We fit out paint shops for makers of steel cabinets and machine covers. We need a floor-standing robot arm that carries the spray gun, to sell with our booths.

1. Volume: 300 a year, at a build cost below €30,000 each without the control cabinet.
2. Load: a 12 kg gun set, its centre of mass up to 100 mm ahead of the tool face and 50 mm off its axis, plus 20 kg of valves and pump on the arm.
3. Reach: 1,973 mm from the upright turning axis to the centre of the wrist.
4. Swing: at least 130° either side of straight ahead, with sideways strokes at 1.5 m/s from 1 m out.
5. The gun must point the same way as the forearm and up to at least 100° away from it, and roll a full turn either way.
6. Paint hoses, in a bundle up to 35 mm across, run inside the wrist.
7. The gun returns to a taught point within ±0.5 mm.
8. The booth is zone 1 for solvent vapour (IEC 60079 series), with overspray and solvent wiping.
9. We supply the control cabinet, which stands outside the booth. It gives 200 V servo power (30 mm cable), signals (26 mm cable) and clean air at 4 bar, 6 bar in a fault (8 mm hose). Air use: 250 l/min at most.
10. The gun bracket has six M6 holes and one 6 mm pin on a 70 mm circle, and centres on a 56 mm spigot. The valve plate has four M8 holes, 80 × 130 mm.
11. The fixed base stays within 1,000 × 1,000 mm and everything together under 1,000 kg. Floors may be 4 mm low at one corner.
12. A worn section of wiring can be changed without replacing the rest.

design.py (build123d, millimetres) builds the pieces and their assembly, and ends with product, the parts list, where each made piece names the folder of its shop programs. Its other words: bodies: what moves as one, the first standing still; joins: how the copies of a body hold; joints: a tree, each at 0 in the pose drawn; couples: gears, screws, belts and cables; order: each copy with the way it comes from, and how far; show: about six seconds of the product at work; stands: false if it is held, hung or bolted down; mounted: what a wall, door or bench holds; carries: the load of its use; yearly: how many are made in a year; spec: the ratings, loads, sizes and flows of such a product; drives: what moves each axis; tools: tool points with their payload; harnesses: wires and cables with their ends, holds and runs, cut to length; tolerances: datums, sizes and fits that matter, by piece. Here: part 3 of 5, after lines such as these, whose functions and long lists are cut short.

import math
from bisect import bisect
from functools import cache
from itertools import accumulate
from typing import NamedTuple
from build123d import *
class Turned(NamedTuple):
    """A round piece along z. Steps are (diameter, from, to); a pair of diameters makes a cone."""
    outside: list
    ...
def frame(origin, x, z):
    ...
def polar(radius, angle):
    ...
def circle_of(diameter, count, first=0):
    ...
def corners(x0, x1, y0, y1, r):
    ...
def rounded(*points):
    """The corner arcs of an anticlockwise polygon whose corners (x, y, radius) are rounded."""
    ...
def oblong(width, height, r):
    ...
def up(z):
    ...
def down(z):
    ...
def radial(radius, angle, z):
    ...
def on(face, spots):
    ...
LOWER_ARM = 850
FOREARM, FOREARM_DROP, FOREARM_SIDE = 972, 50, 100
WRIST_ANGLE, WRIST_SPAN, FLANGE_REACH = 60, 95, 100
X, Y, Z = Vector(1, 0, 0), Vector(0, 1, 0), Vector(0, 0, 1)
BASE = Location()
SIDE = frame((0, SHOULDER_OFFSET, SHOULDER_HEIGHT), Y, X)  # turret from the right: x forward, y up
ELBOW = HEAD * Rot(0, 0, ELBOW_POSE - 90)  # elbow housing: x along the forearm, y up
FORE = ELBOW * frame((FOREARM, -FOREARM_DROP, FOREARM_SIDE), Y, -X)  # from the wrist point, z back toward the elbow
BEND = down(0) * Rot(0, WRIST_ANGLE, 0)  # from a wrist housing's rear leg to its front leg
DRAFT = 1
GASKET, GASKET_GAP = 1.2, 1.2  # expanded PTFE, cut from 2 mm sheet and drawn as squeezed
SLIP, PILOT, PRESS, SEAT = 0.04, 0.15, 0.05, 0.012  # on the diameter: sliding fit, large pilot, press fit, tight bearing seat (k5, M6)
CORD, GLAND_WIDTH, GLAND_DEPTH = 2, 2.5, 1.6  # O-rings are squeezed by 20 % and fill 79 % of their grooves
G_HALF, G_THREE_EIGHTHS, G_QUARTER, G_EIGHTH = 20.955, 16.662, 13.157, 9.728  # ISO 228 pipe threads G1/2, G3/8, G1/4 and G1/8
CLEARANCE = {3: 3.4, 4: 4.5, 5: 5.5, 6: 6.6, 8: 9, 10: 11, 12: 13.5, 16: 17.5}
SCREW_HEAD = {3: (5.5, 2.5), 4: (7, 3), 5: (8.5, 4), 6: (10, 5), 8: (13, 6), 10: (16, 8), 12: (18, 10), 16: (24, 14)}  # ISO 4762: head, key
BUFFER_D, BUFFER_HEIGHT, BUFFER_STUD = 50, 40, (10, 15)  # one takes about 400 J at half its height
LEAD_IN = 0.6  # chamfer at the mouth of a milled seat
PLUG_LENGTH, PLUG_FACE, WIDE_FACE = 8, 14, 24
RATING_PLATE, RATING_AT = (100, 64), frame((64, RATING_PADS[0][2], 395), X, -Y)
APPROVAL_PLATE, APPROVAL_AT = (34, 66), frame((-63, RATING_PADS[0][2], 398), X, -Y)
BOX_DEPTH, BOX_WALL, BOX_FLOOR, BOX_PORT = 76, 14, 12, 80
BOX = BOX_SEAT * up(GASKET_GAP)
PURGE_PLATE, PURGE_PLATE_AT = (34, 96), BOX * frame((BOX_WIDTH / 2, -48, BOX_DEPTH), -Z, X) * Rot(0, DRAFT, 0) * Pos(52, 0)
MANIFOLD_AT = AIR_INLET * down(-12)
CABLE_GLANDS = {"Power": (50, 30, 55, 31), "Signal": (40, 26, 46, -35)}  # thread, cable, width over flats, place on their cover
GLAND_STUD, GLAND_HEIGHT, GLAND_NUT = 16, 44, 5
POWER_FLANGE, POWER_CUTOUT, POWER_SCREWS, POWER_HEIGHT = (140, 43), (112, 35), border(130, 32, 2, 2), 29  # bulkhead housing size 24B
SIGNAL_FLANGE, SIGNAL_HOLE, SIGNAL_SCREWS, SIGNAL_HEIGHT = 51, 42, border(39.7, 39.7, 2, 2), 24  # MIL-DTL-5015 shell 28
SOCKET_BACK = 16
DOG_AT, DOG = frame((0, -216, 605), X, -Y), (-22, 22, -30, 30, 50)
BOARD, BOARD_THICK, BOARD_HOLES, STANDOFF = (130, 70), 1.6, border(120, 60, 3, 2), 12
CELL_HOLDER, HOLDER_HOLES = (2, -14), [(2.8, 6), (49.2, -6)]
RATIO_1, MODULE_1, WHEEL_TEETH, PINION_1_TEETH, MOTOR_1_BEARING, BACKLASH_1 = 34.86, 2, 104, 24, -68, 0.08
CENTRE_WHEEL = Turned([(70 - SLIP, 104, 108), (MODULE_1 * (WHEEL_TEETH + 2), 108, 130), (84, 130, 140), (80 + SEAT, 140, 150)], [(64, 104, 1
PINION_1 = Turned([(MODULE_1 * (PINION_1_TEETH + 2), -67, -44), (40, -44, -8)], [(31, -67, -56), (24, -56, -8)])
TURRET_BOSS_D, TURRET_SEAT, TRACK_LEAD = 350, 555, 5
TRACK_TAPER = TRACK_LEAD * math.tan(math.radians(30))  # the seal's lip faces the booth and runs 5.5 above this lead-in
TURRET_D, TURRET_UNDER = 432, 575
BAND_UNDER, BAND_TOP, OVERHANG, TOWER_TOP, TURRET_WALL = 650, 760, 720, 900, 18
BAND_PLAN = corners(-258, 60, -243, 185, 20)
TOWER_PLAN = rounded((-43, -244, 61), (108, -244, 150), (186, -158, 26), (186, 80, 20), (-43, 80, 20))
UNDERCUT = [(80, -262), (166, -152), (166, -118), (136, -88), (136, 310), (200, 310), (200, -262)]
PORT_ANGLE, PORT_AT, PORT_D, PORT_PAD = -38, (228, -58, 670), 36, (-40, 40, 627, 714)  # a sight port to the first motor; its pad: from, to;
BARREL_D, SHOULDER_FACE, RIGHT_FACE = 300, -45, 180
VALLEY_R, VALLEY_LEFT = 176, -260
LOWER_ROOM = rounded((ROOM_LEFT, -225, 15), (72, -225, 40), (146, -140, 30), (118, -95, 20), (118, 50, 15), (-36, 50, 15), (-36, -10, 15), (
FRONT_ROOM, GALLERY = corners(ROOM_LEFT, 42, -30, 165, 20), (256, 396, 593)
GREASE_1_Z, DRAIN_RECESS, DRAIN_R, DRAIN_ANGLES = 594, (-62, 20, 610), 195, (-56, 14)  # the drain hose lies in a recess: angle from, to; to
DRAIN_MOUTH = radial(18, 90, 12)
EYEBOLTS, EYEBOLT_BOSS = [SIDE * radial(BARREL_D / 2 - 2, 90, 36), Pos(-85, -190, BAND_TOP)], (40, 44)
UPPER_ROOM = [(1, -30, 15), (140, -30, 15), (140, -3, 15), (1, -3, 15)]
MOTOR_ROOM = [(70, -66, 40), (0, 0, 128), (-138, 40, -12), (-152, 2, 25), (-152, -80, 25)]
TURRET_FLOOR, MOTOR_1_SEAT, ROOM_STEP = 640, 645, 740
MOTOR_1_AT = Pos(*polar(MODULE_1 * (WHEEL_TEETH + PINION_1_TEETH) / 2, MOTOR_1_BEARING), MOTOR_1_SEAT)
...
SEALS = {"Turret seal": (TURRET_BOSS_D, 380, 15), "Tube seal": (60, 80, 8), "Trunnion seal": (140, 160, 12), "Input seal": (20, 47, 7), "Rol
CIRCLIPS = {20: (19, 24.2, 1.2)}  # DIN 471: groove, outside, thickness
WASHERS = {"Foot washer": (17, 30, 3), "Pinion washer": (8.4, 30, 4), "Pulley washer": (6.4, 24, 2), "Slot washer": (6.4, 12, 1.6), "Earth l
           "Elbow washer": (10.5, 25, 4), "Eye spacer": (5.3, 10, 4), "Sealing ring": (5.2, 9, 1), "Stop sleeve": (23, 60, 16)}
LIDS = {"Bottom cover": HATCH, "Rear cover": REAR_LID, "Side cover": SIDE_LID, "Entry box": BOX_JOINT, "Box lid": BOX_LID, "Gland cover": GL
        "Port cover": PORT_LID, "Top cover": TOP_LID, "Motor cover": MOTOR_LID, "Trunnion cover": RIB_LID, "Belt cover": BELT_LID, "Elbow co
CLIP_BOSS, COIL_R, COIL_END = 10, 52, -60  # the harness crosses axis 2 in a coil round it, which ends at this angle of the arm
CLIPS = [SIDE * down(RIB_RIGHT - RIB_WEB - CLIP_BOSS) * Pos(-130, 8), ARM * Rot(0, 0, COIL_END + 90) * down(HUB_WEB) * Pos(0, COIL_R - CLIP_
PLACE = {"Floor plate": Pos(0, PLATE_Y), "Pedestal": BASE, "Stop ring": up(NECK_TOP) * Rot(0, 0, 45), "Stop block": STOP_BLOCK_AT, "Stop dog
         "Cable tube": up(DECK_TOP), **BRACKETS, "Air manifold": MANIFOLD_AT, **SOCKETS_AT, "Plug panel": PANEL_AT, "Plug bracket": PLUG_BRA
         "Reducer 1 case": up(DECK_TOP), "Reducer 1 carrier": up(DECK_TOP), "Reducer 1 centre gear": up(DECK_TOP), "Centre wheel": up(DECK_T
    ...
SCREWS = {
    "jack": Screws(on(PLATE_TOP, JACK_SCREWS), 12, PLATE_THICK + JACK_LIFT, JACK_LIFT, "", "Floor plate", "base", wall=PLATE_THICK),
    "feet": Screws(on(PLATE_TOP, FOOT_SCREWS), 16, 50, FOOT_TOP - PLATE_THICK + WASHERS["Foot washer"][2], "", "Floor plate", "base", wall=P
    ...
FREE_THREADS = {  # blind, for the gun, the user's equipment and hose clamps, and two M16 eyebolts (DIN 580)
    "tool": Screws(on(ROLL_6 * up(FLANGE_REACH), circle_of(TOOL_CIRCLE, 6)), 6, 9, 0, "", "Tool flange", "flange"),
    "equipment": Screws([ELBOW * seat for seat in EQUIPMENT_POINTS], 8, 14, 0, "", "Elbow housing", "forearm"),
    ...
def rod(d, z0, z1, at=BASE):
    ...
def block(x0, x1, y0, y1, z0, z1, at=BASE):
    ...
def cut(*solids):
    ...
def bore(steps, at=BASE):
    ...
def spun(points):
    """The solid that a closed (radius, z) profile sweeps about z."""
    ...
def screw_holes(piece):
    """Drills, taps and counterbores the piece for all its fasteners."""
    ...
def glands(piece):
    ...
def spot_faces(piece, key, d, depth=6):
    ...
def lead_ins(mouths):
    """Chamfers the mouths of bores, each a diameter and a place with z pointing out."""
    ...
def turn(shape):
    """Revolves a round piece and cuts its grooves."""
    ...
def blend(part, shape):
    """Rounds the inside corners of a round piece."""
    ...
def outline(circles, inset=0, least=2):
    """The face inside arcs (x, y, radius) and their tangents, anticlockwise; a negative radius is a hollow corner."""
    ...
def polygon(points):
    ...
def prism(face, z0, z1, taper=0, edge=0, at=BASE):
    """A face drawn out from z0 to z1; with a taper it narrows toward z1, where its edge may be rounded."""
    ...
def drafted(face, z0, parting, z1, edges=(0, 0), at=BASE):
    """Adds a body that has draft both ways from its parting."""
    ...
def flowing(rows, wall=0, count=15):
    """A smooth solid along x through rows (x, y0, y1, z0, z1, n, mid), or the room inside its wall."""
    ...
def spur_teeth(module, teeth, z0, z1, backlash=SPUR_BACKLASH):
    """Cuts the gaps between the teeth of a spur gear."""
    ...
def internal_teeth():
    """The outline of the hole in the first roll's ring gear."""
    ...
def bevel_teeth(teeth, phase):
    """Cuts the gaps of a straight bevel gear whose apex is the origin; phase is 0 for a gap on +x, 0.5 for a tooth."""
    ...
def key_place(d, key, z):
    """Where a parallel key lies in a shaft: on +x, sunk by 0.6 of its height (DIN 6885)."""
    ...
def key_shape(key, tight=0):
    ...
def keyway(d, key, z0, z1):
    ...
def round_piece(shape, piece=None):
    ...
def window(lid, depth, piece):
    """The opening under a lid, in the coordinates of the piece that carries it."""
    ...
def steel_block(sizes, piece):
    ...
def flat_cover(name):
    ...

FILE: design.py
def make_port_cover():
    return flat_cover("Port cover")


def make_gland_cover():
    with BuildPart() as cover:
        add(flat_cover("Gland cover"))
        for thread, *_, place in CABLE_GLANDS.values():
            with Locations((0, place)):
                Hole(thread / 2 + 0.25)
    return cover.part


def make_gasket(name):
    lid = LIDS[name]
    with BuildPart() as gasket:
        with BuildSketch():
            add(outline(lid.outline))
            add(outline(lid.outline, lid.rim), mode=Mode.SUBTRACT)
            with Locations(*lid.screws):
                Circle(CLEARANCE[SCREWS[name].d] / 2, mode=Mode.SUBTRACT)
        extrude(amount=GASKET)
    return gasket.part


def label(size):
    with BuildPart() as plate:
        with BuildSketch():
            RectangleRounded(*size, 3)
        extrude(amount=1)
    return plate.part


def make_rating_plate():
    return label(RATING_PLATE)


def make_approval_plate():
    return label(APPROVAL_PLATE)


def make_purge_plate():
    return label(PURGE_PLATE)


@cache
def entry_box_casting():
    return prism(outline(BOX_LID.outline), BOX_DEPTH, 0, DRAFT), prism(outline(BOX_LID.outline, BOX_WALL), BOX_DEPTH, BOX_FLOOR, 1.5 * DRAFT, 3)


def manifold_seat():
    """The flat on the inside of the box's rear wall: its outline and its floor."""
    wall = (BOX.inverse() * MANIFOLD_AT).position
    return corners(wall.X - 24, wall.X, wall.Y - 43, wall.Y + 43, 9), wall.Z - 16


BOX_SPOTS = ("air inlet", "box earth")


def make_entry_box():
    body, room = entry_box_casting()
    with BuildPart() as box:
        add(body)
        cut(room)
        seat, floor = manifold_seat()
        cut(prism(outline(seat), floor, BOX_DEPTH), rod(BOX_PORT, 0, BOX_FLOOR))
        for key in BOX_SPOTS:
            spot_faces("Entry box", key, 22)
        screw_holes("Entry box")
    return box.part


def make_encoder_board():
    with BuildPart() as board:
        with BuildSketch():
            Rectangle(*BOARD)
            with Locations(*BOARD_HOLES):
                Circle(1.6, mode=Mode.SUBTRACT)
            with Locations(CELL_HOLDER), Locations(*HOLDER_HOLES):
                Circle(1.3, mode=Mode.SUBTRACT)
        extrude(amount=BOARD_THICK)
    return board.part


# ---------------------------------------------------------------- turret
def drain_recess(wall=0):
    """The recess under the skirt in which the drain hose passes the stop block, or the wall round it."""
    first, last, top = DRAIN_RECESS
    fan = polygon([(0, 0), polar(TURRET_D, first - wall / 3), polar(TURRET_D, last + wall / 3)])
    inner = spun([(0, top + wall), (DRAIN_R - wall + 0.5, top + wall), (DRAIN_R - wall - 0.5, TURRET_UNDER), (0, TURRET_UNDER)])
    return prism(fan, TURRET_UNDER, top + wall, 3 * DRAFT) - inner


def port_pad():
    """The pad of the sight port, as cast."""
    (x, y, _), (y0, y1, bottom, top) = PORT_AT, PORT_PAD
    with BuildPart() as boss:
        drafted(outline(corners(x - 45, x + 3, y + y0 - 1, y + y1 + 1, 3)), bottom, BAND_UNDER, top, at=Rot(0, 0, PORT_ANGLE))
    return boss.part


@cache
def turret_body():
    with BuildPart() as body:
        add(prism(outline(TOWER_PLAN), BAND_UNDER, TOWER_TOP, DRAFT))
        add(rod(BARREL_D, SHOULDER_FACE, RIGHT_FACE, SIDE))
        add(prism(outline(MOTOR_LID.outline), RIGHT_FACE - 60, RIGHT_FACE, at=SIDE))
        cut(prism(polygon(UNDERCUT), BAND_UNDER, OVERHANG))
        split(bisect_by=Plane.YZ.offset(RIGHT_FACE), keep=Keep.BOTTOM)
        add(prism(outline(BAND_PLAN), BAND_UNDER, BAND_TOP, DRAFT))
        drafted(outline(ANVIL_BOSS[0]), ANVIL_BOSS[1], BAND_UNDER, ANVIL_BOSS[2])
        cut(rod(2 * VALLEY_R, VALLEY_LEFT, SHOULDER_FACE, SIDE))
        add(prism(outline([(0, 0, TURRET_D / 2)]), BAND_UNDER, TURRET_UNDER, DRAFT, 5))
        cut(drain_recess())
        add(block(-28, 28, -25, 45, -12, 0, DOG_AT))
        add(port_pad().split(Plane(PORT_LID.face), Keep.BOTTOM))
        track = TURRET_BOSS_D / 2
        add(spun([(0, TURRET_SEAT), (track - TRACK_TAPER, TURRET_SEAT), (track, TURRET_SEAT + TRACK_LEAD), (track, TURRET_UNDER), (0, TURRET_UNDER)]))
    return body.part


@cache
def turret_room():
    (inner, outer, floor), shelf = GALLERY, BAND_UNDER + TURRET_WALL
    with BuildPart() as room:
        add(prism(outline(FRONT_ROOM), TURRET_FLOOR, ROOM_STEP))
        cut(rod(2 * (VALLEY_R + TURRET_WALL), VALLEY_LEFT, SHOULDER_FACE + TURRET_WALL, SIDE), rod(BARREL_D, SHOULDER_FACE, RIGHT_FACE, SIDE))
        add(prism(outline(LOWER_ROOM), TURRET_FLOOR, ROOM_STEP))
        cut(rod(2 * TURRET_D, floor, shelf) - rod(outer, floor, shelf))
        add(rod(outer, floor, TURRET_FLOOR) - rod(inner, floor, TURRET_FLOOR))
        cut(prism(outline(corners(*MOTOR_1_PAD, 32)), floor, MOTOR_1_SEAT), block(-14, 24, -30, 31, -44, 0, DOG_AT))
        cut(drain_recess(TURRET_WALL))
        add(prism(outline(corners(*MOTOR_1_PAD, 32), -5), MOTOR_1_SEAT, shelf + 1))
        cut(*(rod(32, BAND_TOP - 34, BAND_TOP, Pos(spot)) for spot in RIB_SCREWS))
        cut(*(rod(28, -30, 0, seat) for seat in SCREWS["buffers 2"].seats))
        add(window(TOP_LID, TOWER_TOP - ROOM_STEP + 1, "Turret"))
        add(prism(outline(UPPER_ROOM), ROOM_STEP - 1, TOWER_TOP - TURRET_WALL - 2))
        add(rod(56, ROOM_STEP - 1, ROOM_STEP + 35))  # the harness bends off axis 1 here
        add(window(MOTOR_LID, 40, "Turret"))
        add(prism(outline([(0, 6, PORT_D / 2)]), -40, 10, at=PORT_LID.face))
        add(prism(outline(MOTOR_ROOM), MOTOR_2_SEAT - 2, RIGHT_FACE - 30, at=SIDE))
        cut(prism(outline(MOTOR_2_PAD), MOTOR_2_SEAT - 3, MOTOR_2_SEAT, at=SIDE))
        cut(*(rod(EYEBOLT_BOSS[0], -EYEBOLT_BOSS[1], 0, seat) for seat in EYEBOLTS))
    return room.part


TURRET_MOUTHS = [(d, down(z)) for d, z, _ in (TURRET_BORES[2], TURRET_BORES[4])]
TURRET_SPOTS = [("outlet 1", 18, 6), ("relief", 18, 6), ("grease 2", PLUG_FACE, 6), ("turret hoses", PLUG_FACE, 6), ("eyebolts", 36, 6)]


def make_turret():
    with BuildPart() as turret:
        add(turret_body())
        cut(turret_room())
        bore(TURRET_BORES)
        bore(PINION_BORES, MOTOR_1_AT)
        bore(SHOULDER_BORES, SIDE)
        cut(rod(DECK_PORT_D, ROOM_STEP - 1, BAND_TOP, Pos(DECK_PORT)))
        cut(prism(outline(corners(*ANVIL_FACE, 10)), 0, BUFFER_HEIGHT, at=ANVIL))
        lead_ins(TURRET_MOUTHS)
        for spot in TURRET_SPOTS:
            spot_faces("Turret", *spot)
        glands("Turret")
        screw_holes("Turret")
    return turret.part


def make_centre_wheel():
    with BuildPart() as wheel:
        turn(CENTRE_WHEEL)
        spur_teeth(MODULE_1, WHEEL_TEETH, *CENTRE_WHEEL.outside[1][1:], BACKLASH_1)
        screw_holes("Centre wheel")
    return wheel.part

def make_motor_pinion():
    with BuildPart() as pinion:
        turn(PINION_1)
        spur_teeth(MODULE_1, PINION_1_TEETH, *PINION_1.outside[0][1:], BACKLASH_1)
        keyway(PINION_1.inside[1][0], MOTORS["Motor 1"].key, *PINION_1.inside[1][1:])
    return pinion.part


@cache
def shoulder_bracket_casting():
    """The bracket's body, and the room in which the harness runs to the trunnion."""
    with BuildPart() as body:
        add(prism(outline(RIB_OUTLINE), RIB_LEFT, RIB_RIGHT, DRAFT, 4))
        add(prism(outline(RIB_FOOT), RIB_RIGHT - 6, RIB_FOOT_RIGHT, DRAFT))
    with BuildPart() as room:
        add(prism(outline(RIB_LID.outline, RIB_LID.rim), 0, RIB_LEFT - RIB_RIGHT + RIB_WEB, 2 * DRAFT, 4, down(RIB_LEFT)))
        cut(prism(outline([(0, 0, 88)]), RIB_RIGHT - 5, RIB_RIGHT - 17, 3 * DRAFT), prism(outline([(0, 0, 13)]), -CLIP_BOSS - 1, 0, 10, at=SIDE.inverse() * CLIPS[0]))
    return body.part, room.part


def make_shoulder_bracket():
    body, room = shoulder_bracket_casting()
    with BuildPart() as bracket:
        add(body)
        cut(room)
        cut(block(-500, 500, -300, 400, BAND_TOP - 30, BAND_TOP, SIDE.inverse()))
        bore(RIB_BORES)
        lead_ins([(RIB_BORES[0][0], up(RIB_RIGHT))])
        cut(rod(DECK_PORT_D, BAND_TOP, BAND_TOP + 26, SIDE.inverse() * Pos(DECK_PORT)))
        glands("Shoulder bracket")
        screw_holes("Shoulder bracket")
    return bracket.part


# ---------------------------------------------------------------- cast covers
def hood(lid, domes):
    """A flange with domes, each (outline, inset, height, taper, edge radius, roof thickness), and the room under them."""
    with BuildPart() as body:
        add(prism(outline(lid.outline), 0, COVER_FLANGE, 3 * DRAFT))
        for shape, inset, height, taper, edge, _ in domes:
            add(prism(outline(shape, inset), COVER_FLANGE - 1, height, taper, edge))
        shelf = next(face for face in body.faces().filter_by(Plane.XY) if abs(face.center().Z - COVER_FLANGE) < 0.01)
        fillet(shelf.inner_wires().edges(), 2.5)
    with BuildPart() as room:
        for shape, inset, height, taper, edge, roof in domes:
            add(prism(outline(shape, inset + COVER_WALL - (COVER_FLANGE - 1) * math.tan(math.radians(taper))), 0, height - roof, taper, max(edge - COVER_WALL, 3)))
    return body.part, room.part


def elbow_cap(inset):
    """The elbow cover's skin, or its hollow: a cap whose top rolls forward into the housing."""
    roof = ELBOW_DOME - (COVER_WALL + 2) * bool(inset)
    side = outline([(-130, -30, 5), (150, -30, 5), (30, ELBOW_DOME - 115, 115 - ELBOW_DOME + roof), (-130, roof - 5, 5)])
    return prism(outline(ELBOW_LID.outline, inset), 0, roof + 0.5, 3 * DRAFT, 0 if inset else 12) & prism(side, -150, 150, at=Location(Plane.YZ))


@cache
def cover_casting(name):
    """A cover's body and the room inside it."""
    lid = LIDS[name]
    if name == "Top cover":
        return hood(lid, [(TOP_DOME_PLAN, 0, TOP_DOME, 24, 18, COVER_WALL)])
    if name == "Motor cover":
        body, room = hood(lid, [(MOTOR_STEP_PLAN, 0, 24, 12, 8, COVER_WALL), (MOTOR_DOME_PLAN, 0, MOTOR_DOME, 7, 12, 12)])
        return body, room - [rod(15, -20, 0, PLACE[name].inverse() * seat) for seat in SCREWS["lower conduit"].seats]
    if name == "Trunnion cover":
        return hood(lid, [(lid.outline, 15, RIB_DOME, 8, 12, COVER_WALL)])
    if name == "Belt cover":
        return hood(lid, [(BELT_DOME_PLAN, 0, BELT_DOME, 3, 14, 5), ([(LOWER_ARM, 0, 78)], 0, BELT_HEAD, 3, 30, COVER_WALL)])
    if name == "Cheek cover":
        return prism(outline(lid.outline), 0, CHEEK_DOME, 3 * DRAFT, 12), prism(outline(lid.outline, lid.rim - 1), 0, CHEEK_DOME - COVER_WALL - 2, 3 * DRAFT, 3)
    return elbow_cap(0), elbow_cap(lid.rim)


def cast_cover(name):
    body, room = cover_casting(name)
    with BuildPart() as cover:
        add(body)
        cut(room)
        if name == "Motor cover":
            bore([(CONDUIT_BORE, -14, 1), BUSH_SEAT], PLACE[name].inverse() * LOWER_CONDUIT)
        screw_holes(name)
    return cover.part


def make_top_cover():
    return cast_cover("Top cover")


def make_motor_cover():
    return cast_cover("Motor cover")


def make_trunnion_cover():
    return cast_cover("Trunnion cover")


def make_belt_cover():
    return cast_cover("Belt cover")


def make_elbow_cover():
    return cast_cover("Elbow cover")


def make_cheek_cover():
    return cast_cover("Cheek cover")


def knee(radius, legs, bend):
    """Two round legs, along z and along the z of bend, that meet in a ball at the origin."""
    way = Plane(bend).z_dir
    mitre = Plane((0, 0, 0), z_dir=Z - way)
    wedge = Solid.revolve(Face(Wire([Edge.make_three_point_arc((0, -radius), (-radius, 0), (0, radius)), Edge.make_line((0, radius), (0, -radius))])),
                          180 - Z.get_angle(way), Axis((0, 0, 0), -Y))
    with BuildPart() as joint:
        add(rod(2 * radius, 0, legs[0]).split(mitre, Keep.TOP))
        add(rod(2 * radius, 0, legs[1], bend).split(mitre, Keep.BOTTOM))
        add(wedge)
    return joint.part


@cache
def conduit_elbow_body():
    length, width, thick = CONDUIT_FLANGE
    with BuildPart() as body:
        add(down(CONDUIT_STANDOFF) * knee(CONDUIT_BOSS / 2, (CONDUIT_STANDOFF, CONDUIT_MOUTH), Rot(0, 90, 0)))
        drafted(outline(corners(-length / 2, length / 2, -6, thick, 3)), -width / 2, 0, width / 2, at=Location(Plane.XZ))
    return body.part


def conduit_way(more=0):
    """The way through a conduit elbow: a round bend that ends at the collar."""
    bend = CONDUIT_MOUTH + CONDUIT_COLLAR.outside[0][1]
    with BuildPart() as passage:
        add(rod(CONDUIT_BORE, -more, CONDUIT_STANDOFF - bend))
        revolve(up(CONDUIT_STANDOFF - bend) * outline([(0, 0, CONDUIT_BORE / 2)]), Axis((bend, 0, CONDUIT_STANDOFF - bend), Y), 90)
        add(rod(CONDUIT_BORE, bend - CONDUIT_MOUTH, more, CONDUIT_OUT))
    return passage.part


def make_harness_bush():
    with BuildPart() as bush:
        with BuildSketch():
            Circle(BUSH[0] / 2)
            Circle(BUNDLE_D / 2, mode=Mode.SUBTRACT)
            Rectangle(BUSH[0], 1, align=(Align.MIN, Align.CENTER), mode=Mode.SUBTRACT)
            with Locations(*circle_of(BUSH_VENTS[1], 3, 60)):
                Circle(BUSH_VENTS[0] / 2, mode=Mode.SUBTRACT)
        extrude(amount=BUSH[1])
    return bush.part


def make_conduit_elbow():
    with BuildPart() as elbow:
        add(conduit_elbow_body())
        split(bisect_by=Plane.XY)
        cut(conduit_way())
        bore(CONDUIT_COLLAR.outside[:1], CONDUIT_OUT)
        glands("Conduit elbow")
        screw_holes("Conduit elbow")
    return elbow.part


# ---------------------------------------------------------------- lower arm
@cache
def lower_arm_body():
    with BuildPart() as body:
        drafted(outline([(0, 0, HUB_D / 2)]), ARM_LEFT, ARM_PARTING, HUB_RIGHT, (24, 6))
        head = outline([(LOWER_ARM, 0, HEAD_D / 2)])
        add([prism(head, ARM_PARTING, HEAD_RIGHT, DRAFT, 5), prism(head, ARM_PARTING, ARM_LEFT, 24)])
        for angle in (LUG_ANGLE, -LUG_ANGLE):
            drafted(outline(corners(140, LUG_REACH, -LUG_WIDTH / 2, LUG_WIDTH / 2, 10)), ARM_PARTING - 12, ARM_PARTING, LUG_RIGHT, (5, 5), Rot(0, 0, angle))
        for angle, inner, outer, foot in HEAD_LUGS:
            drafted(outline(corners(inner, outer, -HEAD_LUG_WIDTH / 2, HEAD_LUG_WIDTH / 2, 6)), foot, max(foot + 1, ARM_PARTING), HEAD_LUG_TOP, at=Pos(LOWER_ARM, 0) * Rot(0, 0, angle))
        add(prism(outline(BELT_LID.outline, -1), ARM_PARTING - 2, ARM_LEFT, 2 * DRAFT))
        add(flowing(ARM_ROWS))
    return body.part


def hub_skirt():
    """The hollow that closes over the second reducer, round the seat for its carrier; a rib carries the grease way across it."""
    rib = prism(outline(corners(90, HUB_D / 2, -13, 13, 5)), HUB_SEAT - 12, HUB_SEAT - 0.5, 10, 3, Rot(0, 0, HUB_OUTLET[0]))
    return spun([(0, HUB_SEAT), (110, HUB_SEAT), (120, HUB_SEAT - 11), (HUB_SKIRT / 2 - 6, HUB_SEAT - 11), (HUB_SKIRT / 2, HUB_SEAT - 5),
                 (HUB_SKIRT / 2 + 3, HUB_RIGHT + 1), (0, HUB_RIGHT + 1)]) - rib


@cache
def lower_arm_room():
    motor = LOWER_ARM - BELT_CENTRES
    with BuildPart() as room:
        add(flowing(ARM_ROWS, ARM_WALL) & block(HUB_D / 2 + 4, LOWER_ARM - 60, -150, 150, ARM_PARTING - 2, 0))
        cut(rod(HEAD_D - 6, ARM_LEFT, 0, Pos(LOWER_ARM, 0)))
        add(prism(outline(oblong(*MOTOR_WINDOW, 12)), ARM_LEFT - 10, ARM_PARTING + 5, at=Pos(motor, 0)))
        cut(prism(outline([(0, 0, 16)]), -25, 0, 10, at=NOZZLE_BOSS), *(prism(outline(HOSE_BOSS), -19, 0, at=seat) for seat in ARM_HOSE_POINTS))
        for x in CORE_WINDOWS:
            add(prism(outline(oblong(*CORE_WINDOW, 20)), ARM_LEFT - 10, ARM_PARTING + 5, at=Pos(x, 0)))
        add(block(HUB_POCKET / 2 - 12, HUB_D / 2 + 20, -18, 18, ARM_LEFT + 12, HUB_WEB + 3))  # way for the motor's wires
    return room.part


def head_pocket():
    """The ring-shaped hollow round the input shaft's boss, under the belt cover."""
    return Pos(LOWER_ARM, 0) * spun([(32, ARM_LEFT - 10), (76, ARM_LEFT - 10), (74, -148), (68, -142), (40, -142), (34, -148)])


def plate_recess():
    return [(x + LOWER_ARM - BELT_CENTRES, y, r) for x, y, r in oblong(MOTOR_PLATE[0] + PLATE_TRAVEL + 1, MOTOR_PLATE[1] + 1, 24)]


LEFT_MOUTHS = [(HEAD_BORES[0][0], Pos(LOWER_ARM, 0) * down(ARM_LEFT))]
RIGHT_MOUTHS = [(HUB_PILOT[0], up(HUB_SEAT)), *((d, Pos(LOWER_ARM, 0, z)) for d, _, z in HEAD_BORES[2:4])]
ARM_SPOTS = [("outlet 2", 18), ("grease 3", PLUG_FACE), ("arm hoses", PLUG_FACE)]


def make_lower_arm():
    with BuildPart() as arm:
        add(lower_arm_body())
        cut(hub_skirt(), head_pocket())
        cut(lower_arm_room())
        bore([(HUB_POCKET, ARM_LEFT, HUB_WEB), HUB_PILOT])
        bore(HEAD_BORES, Pos(LOWER_ARM, 0))
        cut(prism(outline(plate_recess()), ARM_LEFT, MOTOR_3_SEAT))
        lead_ins(LEFT_MOUTHS + RIGHT_MOUTHS)
        for spot in ARM_SPOTS:
            spot_faces("Lower arm", *spot)
        glands("Lower arm")
        screw_holes("Lower arm")
    return arm.part


def make_hub_washer():
    with BuildPart() as washer:
        with BuildSketch():
            SlotArc(Edge.make_three_point_arc(HUB_GROUP[0], (HUB_CIRCLE / 2, 0), HUB_GROUP[-1]), HUB_WASHER[0])
            with Locations(*HUB_GROUP):
                Circle(CLEARANCE[12] / 2, mode=Mode.SUBTRACT)
        extrude(amount=HUB_WASHER[1], dir=Z)
    return washer.part


def make_jack_block():
    return steel_block(JACK_BLOCK, "Jack block")


def make_trunnion():
    return round_piece(TRUNNION, "Trunnion")


def make_motor_plate():
    with BuildPart() as plate:
        with BuildSketch():
            RectangleRounded(*MOTOR_PLATE[:2], 24)
            Circle(MOTORS["Motor 3"].pilot / 2 + 0.2, mode=Mode.SUBTRACT)
            with Locations(*PLATE_SCREWS):
                SlotCenterToCenter(PLATE_TRAVEL, CLEARANCE[6], mode=Mode.SUBTRACT)  # the jack screw pushes the plate along to tighten the belt
        extrude(amount=MOTOR_PLATE[2])
        screw_holes("Motor plate")
    return plate.part


INPUT_KEYS = [key_place(19, MOTORS["Motor 3"].key, z) for z in (-204, -113)]


def make_input_shaft():
    with BuildPart() as shaft:
        turn(INPUT_SHAFT)
        cut(*(place * key_shape(MOTORS["Motor 3"].key) for place in INPUT_KEYS))
        screw_holes("Input shaft")
    return shaft.part


# ---------------------------------------------------------------- elbow and forearm
NOSE = ELBOW.inverse() * FORE * down(FOREARM - ELBOW_FRONT)


def chin(inset):
    sides = (ELBOW_LEFT - 6, ELBOW_RIGHT + 6)
    shapes = [(u, rounded((-164, sides[0], r), (200, sides[0], 20), (200, sides[1], 20), (-164, sides[1], r))) for u, r in CHIN]
    return Solid.make_loft([Plane.YZ.offset(u) * outline(shape, inset).outer_wire() for u, shape in shapes], ruled=True)


@cache
def elbow_housing_body():
    with BuildPart() as body:
        drafted(outline(ELBOW_OUTLINE), ELBOW_LEFT, FOREARM_SIDE, ELBOW_RIGHT, (8, ELBOW_EDGE))
        add(chin(0), mode=Mode.INTERSECT)
        add(rod(NOSE_D, -45, 0, NOSE))
    return body.part


@cache
def elbow_housing_room():
    with BuildPart() as room:
        add(prism(outline(ELBOW_OUTLINE, ELBOW_WALL), ELBOW_WEB, ELBOW_RIGHT - 20, edge=5))
        add(chin(ELBOW_WALL), mode=Mode.INTERSECT)
        split(bisect_by=Plane.YZ.offset(ELBOW_REAR + 22))
        cut(rod(NOSE_D, -26, 0, NOSE))
        add(window(ELBOW_LID, 30, "Elbow housing"))
        add(window(CHEEK_LID, 30, "Elbow housing"))
        cut(*(rod(ELBOW_STOP_BOSS[0], ELBOW_LEFT, ELBOW_STOP_BOSS[1], Pos(spot)) for spot in ELBOW_STOPS))
        cut(*(rod(22, -27, 0, seat) for seat in EQUIPMENT_POINTS), block(*CLIP_RIB))
    return room.part


def make_elbow_housing():
    with BuildPart() as housing:
        add(elbow_housing_body())
        split(bisect_by=Plane.YZ.offset(ELBOW_REAR))
        cut(elbow_housing_room())
        cut(rod(NOSE_BORE, -50, 0, NOSE), rod(*ELBOW_PILOT))
        bore([(CONDUIT_BORE, -22, 0), BUSH_SEAT], ELBOW.inverse() * UPPER_CONDUIT)
        cut(*(rod(WASHERS["Elbow washer"][1] + 1, ELBOW_SCREW_SEAT, 24, ELBOW.inverse() * seat) for seat in SCREWS["carrier 3"].seats))
        lead_ins([(ELBOW_PILOT[0], down(ELBOW_LEFT))])
        spot_faces("Elbow housing", "outlet 3", PLUG_FACE, 10)
        cut(block(-110, 90, -130, 130, 0, 10, EQUIPMENT_FACE))
        glands("Elbow housing")
        screw_holes("Elbow housing")
    return housing.part


SHAFT_SPOTS = [polar(SHAFT_RADIUS, angle) for angle in SHAFT_BEARING.values()]


def make_bulkhead():
    with BuildPart() as bulkhead:
        turn(BULKHEAD)
        cut(*(rod(40, BULKHEAD.outside[0][1], GEARHEAD_SEAT, Pos(spot)) for spot in SHAFT_SPOTS))
        lead_ins((40, at) for at in on(up(GEARHEAD_SEAT), SHAFT_SPOTS))
        screw_holes("Bulkhead")
    return bulkhead.part


def trumpet(wall, z0):
    """The forearm's tube and flared root, or the room inside its wall."""
    skin = [(r - wall * r / FOREARM_SKIN[0][0] - (wall * 0.7 if z == ROOT_FLANGE else 0), z) for r, z in FOREARM_SKIN]
    with BuildPart() as body:
        with BuildSketch(Plane.XZ):
            with BuildLine():
                Spline(*skin, tangents=[(0, 1), (0.15, 1)])
                Polyline(skin[-1], (0, ROOT_FLANGE), (0, z0), (skin[0][0], z0), skin[0])
            make_face()
        revolve(axis=Axis.Z)
    return body.part


def forearm_room():
    return trumpet((TUBE_D - TUBE_BORE) / 2, END_WALL) - rod(16, -FREE_THREADS["forearm hoses"].wall, 0, FOREARM_HOSE_POINT)


FOREARM_SPOTS = [("guide", 8), ("access", PLUG_FACE), ("forearm hoses", PLUG_FACE)]
GUIDE_WINDOW = radial(TUBE_D / 2, 180, GUIDE_FROM + GUIDE_LENGTH / 2 - 2)


def make_forearm():
    with BuildPart() as forearm:
        add(trumpet(0, TUBE_END + 4))
        add([rod(TUBE_PILOT - PILOT, TUBE_END, TUBE_END + 4), rod(ROOT_COLLAR, ROOT_FLANGE - 4, ROOT_FLANGE), rod(ROOT_D, ROOT_FLANGE, TUBE_ROOT)])
        cut(forearm_room())
        bore([(ROOT_BORE, ROOT_FLANGE, TUBE_ROOT), (HOSE_WAY, TUBE_END, END_WALL)])
        cut(*(rod(SHAFT_WAY, TUBE_END, END_WALL, Pos(spot)) for spot in SHAFT_SPOTS))
        cut(prism(outline(oblong(GUIDE_LENGTH, GUIDE_WIDTH, 5)), -14, 1, at=GUIDE_WINDOW))
        for spot in FOREARM_SPOTS:
            spot_faces("Forearm", *spot)
        screw_holes("Forearm")
    return forearm.part


def make_hose_guide():
    """A saddle on the forearm's underside, with a bend that leads the paint hoses into the wrist's bore."""
    bend = Axis((-GUIDE_BEND, 0, GUIDE_FROM), -Y)
    mouth = radial(GUIDE_BEND, 180, GUIDE_FROM + GUIDE_BEND)
    with BuildPart() as guide:
        with BuildSketch(Plane.XZ.rotated((0, 0, 136))):
            with Locations((TUBE_D / 2, GUIDE_FROM - 8)):
                Rectangle(5, GUIDE_LENGTH + 12, align=Align.MIN)
        revolve(axis=Axis.Z, revolution_arc=88)
        revolve(up(GUIDE_FROM) * outline([(0, 0, LINER_D / 2)]), bend, 90)
        add([rod(LINER_D, 0, 22, mouth), rod(LINER_D + 8, 16, 22, mouth)])
        revolve(up(GUIDE_FROM) * outline([(0, 0, WRIST_BORE / 2)]), bend, 90, mode=Mode.SUBTRACT)
        cut(rod(WRIST_BORE, 0, 22, mouth))
        screw_holes("Hose guide")
    return guide.part


CROSS_PIN_AT = radial(SHAFT_D / 2, 0, SHAFT_FROM + STUB_SEAT / 2)


def make_drive_shaft():
    """A tube that is pressed and pinned on its pinion, and clamped at the gearhead."""
    with BuildPart() as shaft:
        turn(Turned([(SHAFT_D, SHAFT_FROM, SHAFT_TO)], edge=1))
        bore([(SHAFT_BORE, SHAFT_FROM, SHAFT_TO), (STUB_D, SHAFT_FROM, SHAFT_FROM + STUB_SEAT)])
        lead_ins([(STUB_D, down(SHAFT_FROM))])
        cut(rod(CROSS_PIN, -SHAFT_D - 1, 1, CROSS_PIN_AT))
    return shaft.part


GEARHEAD_KEY = key_place(STUB_D, STUB_KEY, -22)


def make_pinion(n):
    with BuildPart() as pinion:
        turn(PINION_SHAFT[n])
        spur_teeth(WRIST_MODULE, PINION_TEETH[n], *PINION_FACE[n])
        cut(rod(CROSS_PIN, -SHAFT_D, 0, CROSS_PIN_AT))
    return pinion.part


def pinion_seats():
    outer, _, width = PINION_BEARING.outside[0]
    return [(outer - SHRINK, CARRIER_FRONT, CARRIER_FRONT + width), (outer - 4, CARRIER_FRONT, TUBE_END), (outer - SHRINK, TUBE_END - width, TUBE_END)]


def pinion_mouths(face):
    return [(pinion_seats()[0][0], Pos(spot) * face) for spot in SHAFT_SPOTS]


def make_pinion_carrier():
    with BuildPart() as carrier:
        turn(PINION_CARRIER)
        for spot in SHAFT_SPOTS:
            bore(pinion_seats(), Pos(spot))
        lead_ins(pinion_mouths(down(CARRIER_FRONT)) + pinion_mouths(up(TUBE_END)))
        screw_holes("Pinion carrier")
    return carrier.part


def make_bridge_bearing_cup():
    with BuildPart() as cup:
        Cylinder(BRIDGE_BEARING_OD / 2, BRIDGE_BEARING_L)
        fillet(cup.edges().filter_by(GeomType.CIRCLE), 0.8 * BRIDGE_BEARING_WALL)  # drawn and rolled over
        Cylinder(BRIDGE_BEARING_OD / 2 - BRIDGE_BEARING_WALL, BRIDGE_BEARING_L - 2 * BRIDGE_BEARING_WALL, mode=Mode.SUBTRACT)
        Cylinder(BRIDGE_BEARING_BORE / 2 + 0.2 * BRIDGE_BEARING_NEEDLE, BRIDGE_BEARING_L, mode=Mode.SUBTRACT)  # the lips keep the cage in
    return Pos(0, 0, BRIDGE_BEARING_L / 2) * cup.part


def make_bridge_bearing_needles():
    middle, room = (BRIDGE_BEARING_BORE + BRIDGE_BEARING_NEEDLE) / 2, BRIDGE_BEARING_L - 2 * BRIDGE_BEARING_WALL
    with BuildPart() as needles:
        Cylinder(middle + 0.25 * BRIDGE_BEARING_NEEDLE, room - 0.2)  # the cage
        Cylinder(middle - 0.2 * BRIDGE_BEARING_NEEDLE, room, mode=Mode.SUBTRACT)
        with PolarLocations(middle, BRIDGE_BEARING_N):
            Cylinder(BRIDGE_BEARING_NEEDLE / 2 - 0.01, room - 0.4 * BRIDGE_BEARING_NEEDLE - 0.6)
    return Pos(0, 0, BRIDGE_BEARING_L / 2) * needles.part


def bridge_bores():
    back = BRIDGE_FRONT + BRIDGE_BEARING_L
    return [(BRIDGE_POCKET, back, CARRIER_FRONT + BRIDGE_SPIGOT), (BRIDGE_BEARING_OD - SHRINK, BRIDGE_FRONT, back)]


def make_pinion_bridge():
    """Two posts and an end plate round pinion 5. Its spigot sits in the carrier's bore, in line with the rear bearing."""
    with BuildPart() as bridge:
        add(prism(outline(BRIDGE_PLAN), BRIDGE_FRONT, CARRIER_FRONT))
        add(rod(pinion_seats()[0][0] - SLIP, CARRIER_FRONT, CARRIER_FRONT + BRIDGE_SPIGOT))
        bore(bridge_bores())
        lead_ins([(bridge_bores()[1][0], down(BRIDGE_FRONT))])
        screw_holes("Pinion bridge")
    return bridge.part


# ---------------------------------------------------------------- wrist
def make_wrist_base():
    with BuildPart() as base:
        turn(WRIST_BASE)
        spot_faces("Wrist base", "grease 4", 10)
        screw_holes("Wrist base")
    return base.part


def make_roll_hub():
    return round_piece(ROLL_HUB, "Roll hub")


def make_roll_flange():
    return round_piece(ROLL_FLANGE, "Roll flange")


def make_bearing_spacer():
    return round_piece(BEARING_SPACER)


def make_ring_gear_4():
    with BuildPart() as gear:
        turn(RING_GEAR_4)
        cut(prism(polygon(internal_teeth()), *RING_FACE[4]))
        screw_holes("Ring gear 4")
    return gear.part


def make_ring_gear_5():
    with BuildPart() as gear:
        turn(RING_GEAR_5)
        blend(gear, RING_GEAR_5)
        spur_teeth(WRIST_MODULE, RING_TEETH[5], *RING_FACE[5])
        bevel_teeth(OUTER_BEVEL, 0)
    return gear.part


def make_ring_gear_6():
    with BuildPart() as gear:
        turn(RING_GEAR_6)
        spur_teeth(WRIST_MODULE, RING_TEETH[6], *RING_FACE[6])
        keyway(GEAR_6_SEAT, RING_KEY, *RING_FACE[6])
    return gear.part


TUBE_KEY = key_place(GEAR_6_SEAT, RING_KEY, sum(RING_FACE[6]) / 2 + 0.3)

def make_bevel_tube():
    with BuildPart() as tube:
        turn(BEVEL_TUBE)
        bevel_teeth(INNER_BEVEL, 0)
        cut(TUBE_KEY * key_shape(RING_KEY))
    return tube.part


def bevel_gear(shape, teeth, phase, piece=None):
    with BuildPart() as gear:
        add(round_piece(shape, piece))
        bevel_teeth(teeth, phase)
    return gear.part


def make_bevel_sleeve():
    return bevel_gear(BEVEL_SLEEVE, OUTER_BEVEL, 0.5, "Bevel sleeve")


def make_idler_tube():
    return bevel_gear(IDLER_TUBE, INNER_BEVEL, 0.5)


def make_idler_bevel():
    return bevel_gear(IDLER_BEVEL, INNER_BEVEL, 0, "Idler bevel")


def make_flange_bevel():
    return bevel_gear(FLANGE_BEVEL, INNER_BEVEL, 0.5, "Flange bevel")


HOUSING_MOUTHS = [(HOUSING_PILOT, up(REAR_LEG)), (BEARINGS["Roll bearing"][1] - SEAT, BEND * up(HOUSING_FRONT))]
HOUSING_SPOTS = [("hose eye", 11), ("outlet 4", PLUG_FACE)]


def make_wrist_housing():
    _, outer, width = BEARINGS["Roll bearing"]
    with BuildPart() as housing:
        add(knee(WRIST_D / 2, (REAR_LEG, HOUSING_FRONT), BEND))
        cut(knee(WRIST_CORE / 2, (REAR_LEG, FRONT_LEG), BEND))
        bore([(HOUSING_BORE, WRIST_FLOOR, REAR_LEG), (HOUSING_PILOT, HOUSING_JOINT, REAR_LEG)])
        bore([(outer - 5, WRIST_FLOOR, FRONT_LEG), (outer - SEAT, FRONT_LEG - width, FRONT_LEG)], BEND)
        lead_ins(HOUSING_MOUTHS)
        for spot in HOUSING_SPOTS:
            spot_faces("Wrist housing", *spot)
        screw_holes("Wrist housing")
    return housing.part


MITRE = Rot(0, -WRIST_ANGLE / 2, 0)  # the plane in which a bend's legs meet, with x toward the inside of the bend
MITRE_WAY = (WRIST_BORE / 2 / math.cos(math.radians(WRIST_ANGLE / 2)) - 0.03, WRIST_BORE / 2 - 0.1)  # half axes of the blend, which runs out just inside the hose way


def blend_shift(z):
    """How far the hose way's section is moved toward the inside of the bend, that far from the mitre."""
    return BEND_BLEND / math.cos(math.radians(WRIST_ANGLE / 2)) - math.sqrt(BEND_BLEND ** 2 - z ** 2)


def blend_levels(count):
    reach = BEND_BLEND * math.sin(math.radians(WRIST_ANGLE / 2))
    return [reach * (1 - 2 * k / (count - 1)) for k in range(count)]


def make_hose_bend():
    """A closed elbow between two bevel gears; each leg runs in a gear's bore and in its X-ring."""
    track, (long, short) = BEND_JOURNAL / 2, MITRE_WAY
    with BuildPart() as bend:
        add(knee(BEND_D / 2, (BEND_LEG, BEND_LEG), BEND))
        for leg in (BASE, BEND):
            split(bisect_by=Plane(leg * up(BEND_SHOULDER)), keep=Keep.BOTTOM)
        add(knee(track, (BEND_LEG, BEND_LEG), BEND))
        cut(knee(WRIST_BORE / 2, (BEND_LEG, BEND_LEG), BEND))
        for z in blend_levels(7):
            with BuildSketch(Plane(MITRE * Pos(blend_shift(z), 0, z))):
                Ellipse(long, short)
                Rectangle(long, 2 * short, align=(Align.MIN, Align.CENTER), mode=Mode.INTERSECT)
        loft(mode=Mode.SUBTRACT)
        for leg in (BASE, BEND):
            cut(leg * spun([(track - LEAD_IN, BEND_LEG), (track + LEAD_IN, BEND_LEG), (track + LEAD_IN, BEND_LEG - 2 * LEAD_IN)]))
            lead_ins([(WRIST_BORE, leg * up(BEND_LEG))])
    return bend.part


def make_wrist_nose():
    return round_piece(WRIST_NOSE, "Wrist nose")


def make_retainer():
    return round_piece(RETAINER, "Retainer")


NUT_SLOTS = [Rot(0, 0, angle) * Pos(GEAR_NUT.outside[1][0] / 2 - 3, 0, HUB_END - NUT_SLOT[1]) for angle in range(0, 360, 90)]


def make_gear_nut():
    with BuildPart() as nut:
        turn(GEAR_NUT)
        cut(*(block(-5, 5, -NUT_SLOT[0] / 2, NUT_SLOT[0] / 2, 0, NUT_SLOT[1], at) for at in NUT_SLOTS))
        screw_holes("Gear nut")
    return nut.part


def make_shim(seat):
    with BuildPart() as shim:
        with BuildSketch():
            Circle(SHIMS[seat] / 2)
            Circle(seat / 2 + 0.15, mode=Mode.SUBTRACT)
        extrude(amount=SHIM)
    return shim.part


def make_tool_flange():
    d, depth, angle = TOOL_PIN
    with BuildPart() as flange:
        add(round_piece(TOOL_FLANGE, "Tool flange"))
        bore([(d, -depth, 0), (d - 0.2, -depth - 1, 0)], Pos(*polar(TOOL_CIRCLE / 2, angle), FLANGE_REACH))
    return flange.part


def liner(length):
    """A sleeve that keeps the paint hoses off the gears; its bead snaps into a groove."""
    d, (bead, start, end), ramp = LINER_D - 2 * SLIP, LINER_BEAD, 1.5
    return Turned([(d, 0, start - ramp), ((d, bead), start - ramp, start), LINER_BEAD, ((bead, d), end, end + ramp), (d, end + ramp, length)], [(WRIST_BORE, 0, length)])


def make_liner(length):
    return round_piece(liner(length))


# ---------------------------------------------------------------- bought parts
def hexagon(flats, z0, z1):
    return prism(polygon(circle_of(flats / math.cos(math.radians(30)), 6)), z0, z1)


def stack(*solids, less=()):
    with BuildPart() as part:
        add(list(solids))
        for solid in less:
            cut(solid)
    return part.part


def make_screw(d, length):
    head, key = SCREW_HEAD[d]
    body = spun([(0, -length), (0.4 * d, -length), (d / 2, 0.1 * d - length), (d / 2, 0), (head / 2, 0), (head / 2, 0.9 * d), (head / 2 - 0.1 * d, d), (0, d)])
    return stack(body, less=[hexagon(key, 0.45 * d, d)])


def make_dowel(d, length):
    return round_piece(Turned([(d + SEAT, 0, length)], edge=0.1 * d))


def make_spring_pin():
    return round_piece(Turned([(CROSS_PIN + SHRINK, -SHAFT_D, 0)], [(CROSS_PIN / 2, -SHAFT_D, 0)]))


def make_screw_plug(d, key):
    return stack(rod(d, -PLUG_LENGTH, 0), less=[hexagon(key, -4, 0)])


def make_jack_screw():
    return stack(rod(6, -SCREWS["belt jack"].length, 0), hexagon(10, 0, 4))


def make_jack_nut():
    return stack(hexagon(10, 0, 5.2), less=[rod(6, 0, 5.2)])


def make_coupling():
    """A slit sleeve with a clamping screw over each shaft."""
    (d, z0, z1), off = COUPLING, polar(SHAFT_RADIUS, ACCESS_ANGLE)[1]
    with BuildPart() as sleeve:
        turn(Turned([COUPLING], [(SHAFT_D, z0, SHAFT_TO), (STUB_D - SLIP, SHAFT_TO, z1)], edge=1))
        keyway(STUB_D, STUB_KEY, SHAFT_TO, z1)
        cut(block(-0.8, 0.8, 0, d, z0, z1))
        for z in COUPLING_SCREWS:
            head = Pos(0, off) * radial(7, 0, z)
            cut(rod(9, 0, d, head))
            add(head * stack(rod(5, -12, 0), rod(SCREW_HEAD[5][0], 0, 5), less=[hexagon(SCREW_HEAD[5][1], 2, 5)]))
    return sleeve.part


def make_key(name):
    return key_shape(KEYS[name], SEAT)


def make_set_screw(length):
    return stack(rod(4, -length, 0), less=[hexagon(2, -2, 0)])


def make_washer(name):
    hole, outer, thick = WASHERS[name]
    return stack(rod(outer, 0, thick), less=[rod(hole, 0, thick)])


def make_circlip(shaft):
    groove, outer, thick = CIRCLIPS[shaft]
    return stack(rod(outer, 0, thick), less=[rod(groove, 0, thick), block(0, outer, -shaft / 12, shaft / 12, 0, thick)])


def ball_track(name, play=0):
    d, outer, width = BEARINGS[name]
    return up(width / 2) * Solid.make_torus((d + outer) / 4, 0.14 * (outer - d) + play)


def make_inner_ring(name):
    d, outer, width = BEARINGS[name]
    return stack(round_piece(Turned([(d + 0.33 * (outer - d), 0, width)], [(d, 0, width)], edge=0.5)), less=[ball_track(name, 0.03)])


def make_outer_ring(name):
    """The outer ring with its rolling elements and shields."""
    d, outer, width = BEARINGS[name]
    land, shield = outer - 0.33 * (outer - d), d + 0.33 * (outer - d) + 0.06
    return stack(round_piece(Turned([(outer, 0, width)], [(land, 0, 0.5), (shield, 0.5, width - 0.5), (land, width - 0.5, width)], edge=0.5)), ball_track(name))


def make_seal(name):
    """A lip seal, drawn a little into its shaft and its bore."""
    inner, outer, width = SEALS[name][0] / 2 - 0.2, SEALS[name][1] / 2 + 0.12, SEALS[name][2]
    lip = (outer - inner) / 4
    return stack(spun([(inner + lip, 0), (outer, 0), (outer, width), (outer - lip, width), (outer - lip, 0.3 * width), (inner + 1.8 * lip, 0.3 * width),
                       (inner + 1.2 * lip, 0.9 * width), (inner, 0.9 * width), (inner, 0.7 * width)]))


def make_o_ring(d):
    return stack(Solid.make_torus(d / 2 + GLAND_WIDTH / 2, CORD / 2))


def make_x_ring(track, gland):
    middle = (track + gland[0]) / 4
    lobes = [polar(X_RING * share, 90 * k + angle) for k in range(4) for angle, share in ((0, 0.38), (25, 0.55), (45, 0.62), (65, 0.55))]
    return stack(spun([(middle + r, z) for r, z in lobes]))


def motor_sockets(name):
    """The mouths of a motor's power and encoder sockets."""
    m = MOTORS[name]
    if name == "Wrist motor":
        return on(up(m.length + m.brake[1] + m.encoder[1] + 10), [(0, 10), (0, -11)])
    return [radial(m.brake[0] / 2 + 12, 0, m.length + m.brake[1] / 2) * Rot(0, 0, 90), radial(m.encoder[0] / 2 + 9, 0, m.length + m.brake[1] + m.encoder[1] / 2) * Rot(0, 0, 90)]


def socket(mouth, width, height, depth):
    add(block(-width / 2 - 1.5, width / 2 + 1.5, -height / 2 - 1.5, height / 2 + 1.5, -depth - 5, 0, mouth))
    cut(block(-width / 2, width / 2, -height / 2, height / 2, -depth, 0, mouth))


def square_frame(m, z0, z1):
    return block(-m.frame / 2, m.frame / 2, -m.frame / 2, m.frame / 2, z0, z1) & rod(m.diagonal, z0, z1)


def make_stator(name):
    m = MOTORS[name]
    relief = m.circle / 8 ** 0.5 - SCREW_HEAD[m.screw][0] / 2 - 1
    with BuildPart() as stator:
        add([square_frame(m, 0, m.length), rod(m.pilot - SLIP, -3, 0)])
        for angle in range(0, 360, 90):
            cut(prism(outline(corners(relief, m.frame, relief, m.frame, m.screw)), m.flange, m.length, at=Rot(0, 0, angle)))
            cut(rod(CLEARANCE[m.screw], 0, m.flange, Pos(polar(m.circle / 2, angle + 45))))
        bore([(m.shaft[0] + 0.06, -3, m.length), (m.shaft[0] + 6.06, -3, m.flange + 4), (0.55 * m.frame, m.flange + 4, m.length - 10)])
    return stator.part


def rotor_key(name):
    m = MOTORS[name]
    return key_place(m.shaft[0], m.key, m.key[2] / 2 + 3 - m.shaft[1])


def make_rotor(name):
    m = MOTORS[name]
    with BuildPart() as rotor:
        add([rod(m.shaft[0], -m.shaft[1], m.length + m.brake[1] + m.encoder[1] / 2), rod(0.55 * m.frame - 2, m.flange + 4.1, m.length - 10.1)])
        add(rod(m.shaft[0] + 6, -m.shoulder, m.flange + 5))  # the end screw clamps a pinion or pulley against this shoulder
        cut(rotor_key(name) * key_shape(m.key))
        if name != "Wrist motor":
            screw_holes(f"{name} rotor")
    return rotor.part


def make_brake(name):
    m = MOTORS[name]
    with BuildPart() as brake:
        turn(Turned([(m.brake[0], m.length, m.length + m.brake[1])], [(m.shaft[0] + 1, m.length, m.length + m.brake[1])], edge=1))
        if name != "Wrist motor":
            socket(motor_sockets(name)[0], 19, 13.5, 11)
    return brake.part


def make_encoder(name):
    m = MOTORS[name]
    start, (power, signal) = m.length + m.brake[1], motor_sockets(name)
    with BuildPart() as encoder:
        turn(Turned([(m.encoder[0], start, start + m.encoder[1])], edge=2))
        bore([(m.shaft[0] + 1, start, start + m.encoder[1] / 2 + 1)])
        socket(signal, 10.4, 7.4, 6)
        if name == "Wrist motor":
            socket(power, 14.3, 10.1, 9)
    return encoder.part


def make_gearhead():
    m = MOTORS["Wrist motor"]
    with BuildPart() as case:
        add([rod(m.frame + 2, 0, 18), rod(m.frame - 2, 18, 56), square_frame(m, 56, GEARHEAD_LENGTH), rod(40 - SLIP, -3, 0)])
        bore([(17.06, -3, 20), (44, 20, 50), (26.06, 50, GEARHEAD_LENGTH - 6), (m.pilot, GEARHEAD_LENGTH - 4, GEARHEAD_LENGTH), (18, 70, GEARHEAD_LENGTH)])
        screw_holes("Gearhead")
    return case.part


def make_gearhead_output():
    return stack(rod(STUB_D - SLIP, -35, -5), rod(17, -5, 20.1), rod(42, 20.1, 49.9), less=[GEARHEAD_KEY * key_shape(STUB_KEY)])


def keyed_hub(shape, d, key, z0, z1):
    with BuildPart() as hub:
        turn(shape)
        keyway(d, key, z0, z1)
    return hub.part


def make_gearhead_input():
    return keyed_hub(Turned([(26, -30, -6.1)], [(0, -30, -25), (11, -25, -6.1)]), 11, MOTORS["Wrist motor"].key, -25, -6)


def make_carrier(n, shape):
    """A reducer's carrier."""
    first, (r0, z0), (r1, z1) = CARRIER_WAYS[n]
    along = Vector(r1 - r0, 0, z1 - z0)
    with BuildPart() as carrier:
        add(round_piece(shape, f"Reducer {n} carrier"))
        cut(*(rod(10, 0, along.length, Rot(0, 0, first + angle) * frame((r0, 0, z0), Y, along)) for angle in (0, 120, 240)))
    return carrier.part


def make_reducer_2_input():
    return keyed_hub(REDUCER_2_INPUT, 32, MOTORS["Motor 2"].key, -40, 5)


def make_reducer_3_input():
    return keyed_hub(REDUCER_3_INPUT, 19, MOTORS["Motor 3"].key, -125, -100)


def pulley_radius(teeth):
    return teeth * BELT_PITCH / math.tau - 0.57


def make_pulley(teeth):
    """Flanged on both sides, since the belt's runs are over eight pulley diameters long."""
    r, half = pulley_radius(teeth), BELT_WIDTH / 2 + 0.5
    with BuildPart() as pulley:
        with BuildSketch(Plane.XY.offset(BELT_Z)):
            Circle(r)
            with PolarLocations(r - 0.5, teeth):
                Circle(1.7, mode=Mode.SUBTRACT)
        extrude(amount=half, both=True)
        add([rod(2 * r + 5, BELT_Z - half - 1, BELT_Z - half), rod(2 * r + 5, BELT_Z + half, BELT_Z + half + 1), rod(27, BELT_Z, ARM_LEFT)])
        bore([(19, BELT_Z - half - 1, ARM_LEFT), (20.5, ARM_LEFT - 1, ARM_LEFT)])
        keyway(19, MOTORS["Motor 3"].key, BELT_Z - half - 1, ARM_LEFT)
    return pulley.part


def make_belt():
    wheels = [(-BELT_CENTRES, 0, pulley_radius(MOTOR_PULLEY_TEETH)), (0, 0, pulley_radius(ELBOW_PULLEY_TEETH))]
    rise = (wheels[1][2] - wheels[0][2]) / BELT_CENTRES
    with BuildPart() as belt:
        with BuildSketch(Plane.XY.offset(BELT_Z)):
            add(outline(wheels, -1.74))
            add(outline(wheels), mode=Mode.SUBTRACT)
            with Locations(*[(-x, side * (wheels[1][2] - rise * x - 0.4)) for x in range(25, int(BELT_CENTRES) - 20, BELT_PITCH) for side in (1, -1)]):
                Circle(1.5)
        extrude(amount=BELT_WIDTH / 2, both=True)
    return belt.part


def make_buffer():
    return stack(rod(BUFFER_STUD[0], -BUFFER_STUD[1], 0), prism(outline([(0, 0, BUFFER_D / 2)]), 0, BUFFER_HEIGHT, edge=2))


def make_grease_nipple():
    return stack(rod(6, -6, 0), hexagon(7, 0, 3), spun([(0, 3), (2.2, 3), (2.2, 5.5), (3.25, 7), (2, 9.5), (0, 9.5)]), less=[rod(2, -6, 8)])


def make_base_nipple():
    return stack(rod(G_THREE_EIGHTHS, -8, 0), hexagon(19, 0, 5), rod(9, 5, 9), rod(16, 9, 11), less=[rod(5, -8, 9)])


def make_standoff():
    return stack(rod(3, -5, 0), hexagon(5.5, 0, STANDOFF), less=[rod(3, STANDOFF - 7, STANDOFF)])


def make_power_socket():
    length, width = POWER_CUTOUT
    with BuildPart() as body:
        add([prism(outline(oblong(*POWER_FLANGE, 3)), 0, 4), prism(outline(oblong(length + 8, POWER_FLANGE[1] - 1, 5)), 4, POWER_HEIGHT)])
        add(prism(outline(oblong(length - 2, width - 2, 3)), -SOCKET_BACK, 0))
        screw_holes("Power socket")
    return body.part


def make_signal_socket():
    with BuildPart() as body:
        add([prism(outline(oblong(SIGNAL_FLANGE, SIGNAL_FLANGE, 5)), 0, 4), rod(SIGNAL_HOLE - 1, -SOCKET_BACK, SIGNAL_HEIGHT)])
        cut(spun([(16, 8), (18, 8), (18, SIGNAL_HEIGHT), (16, SIGNAL_HEIGHT)]))
        screw_holes("Signal socket")
    return body.part


def make_cable_gland(name):
    thread, cable, flats, _ = CABLE_GLANDS[name]
    return stack(rod(thread, -GLAND_STUD, 20), hexagon(flats, 0, 10), hexagon(flats, 20, GLAND_HEIGHT - 6), rod(flats - 8, 20, GLAND_HEIGHT),
                 less=[rod(cable + 6, -GLAND_STUD, 20), rod(cable, 20, GLAND_HEIGHT)])


def make_gland_nut(name):
    thread, _, flats, _ = CABLE_GLANDS[name]
    return stack(hexagon(flats, 0, GLAND_NUT), less=[rod(thread, 0, GLAND_NUT)])


def make_drain_fitting(key):
    """The elbow on the first reducer's outlet is open to its stud, the relief valve at the hose's end to the air."""
    stud = SCREWS[key]
    way_out = rod(5, -stud.length, 14) if stud.passage else rod(3, 10, 19)
    return stack(rod(stud.d, -stud.length, 0), hexagon(14, 0, 4), rod(13, 4, 19), rod(12, -18, 0, DRAIN_MOUTH), less=[way_out, rod(4.5, -18, 0, DRAIN_MOUTH), rod(8, -11, 0, DRAIN_MOUTH)])
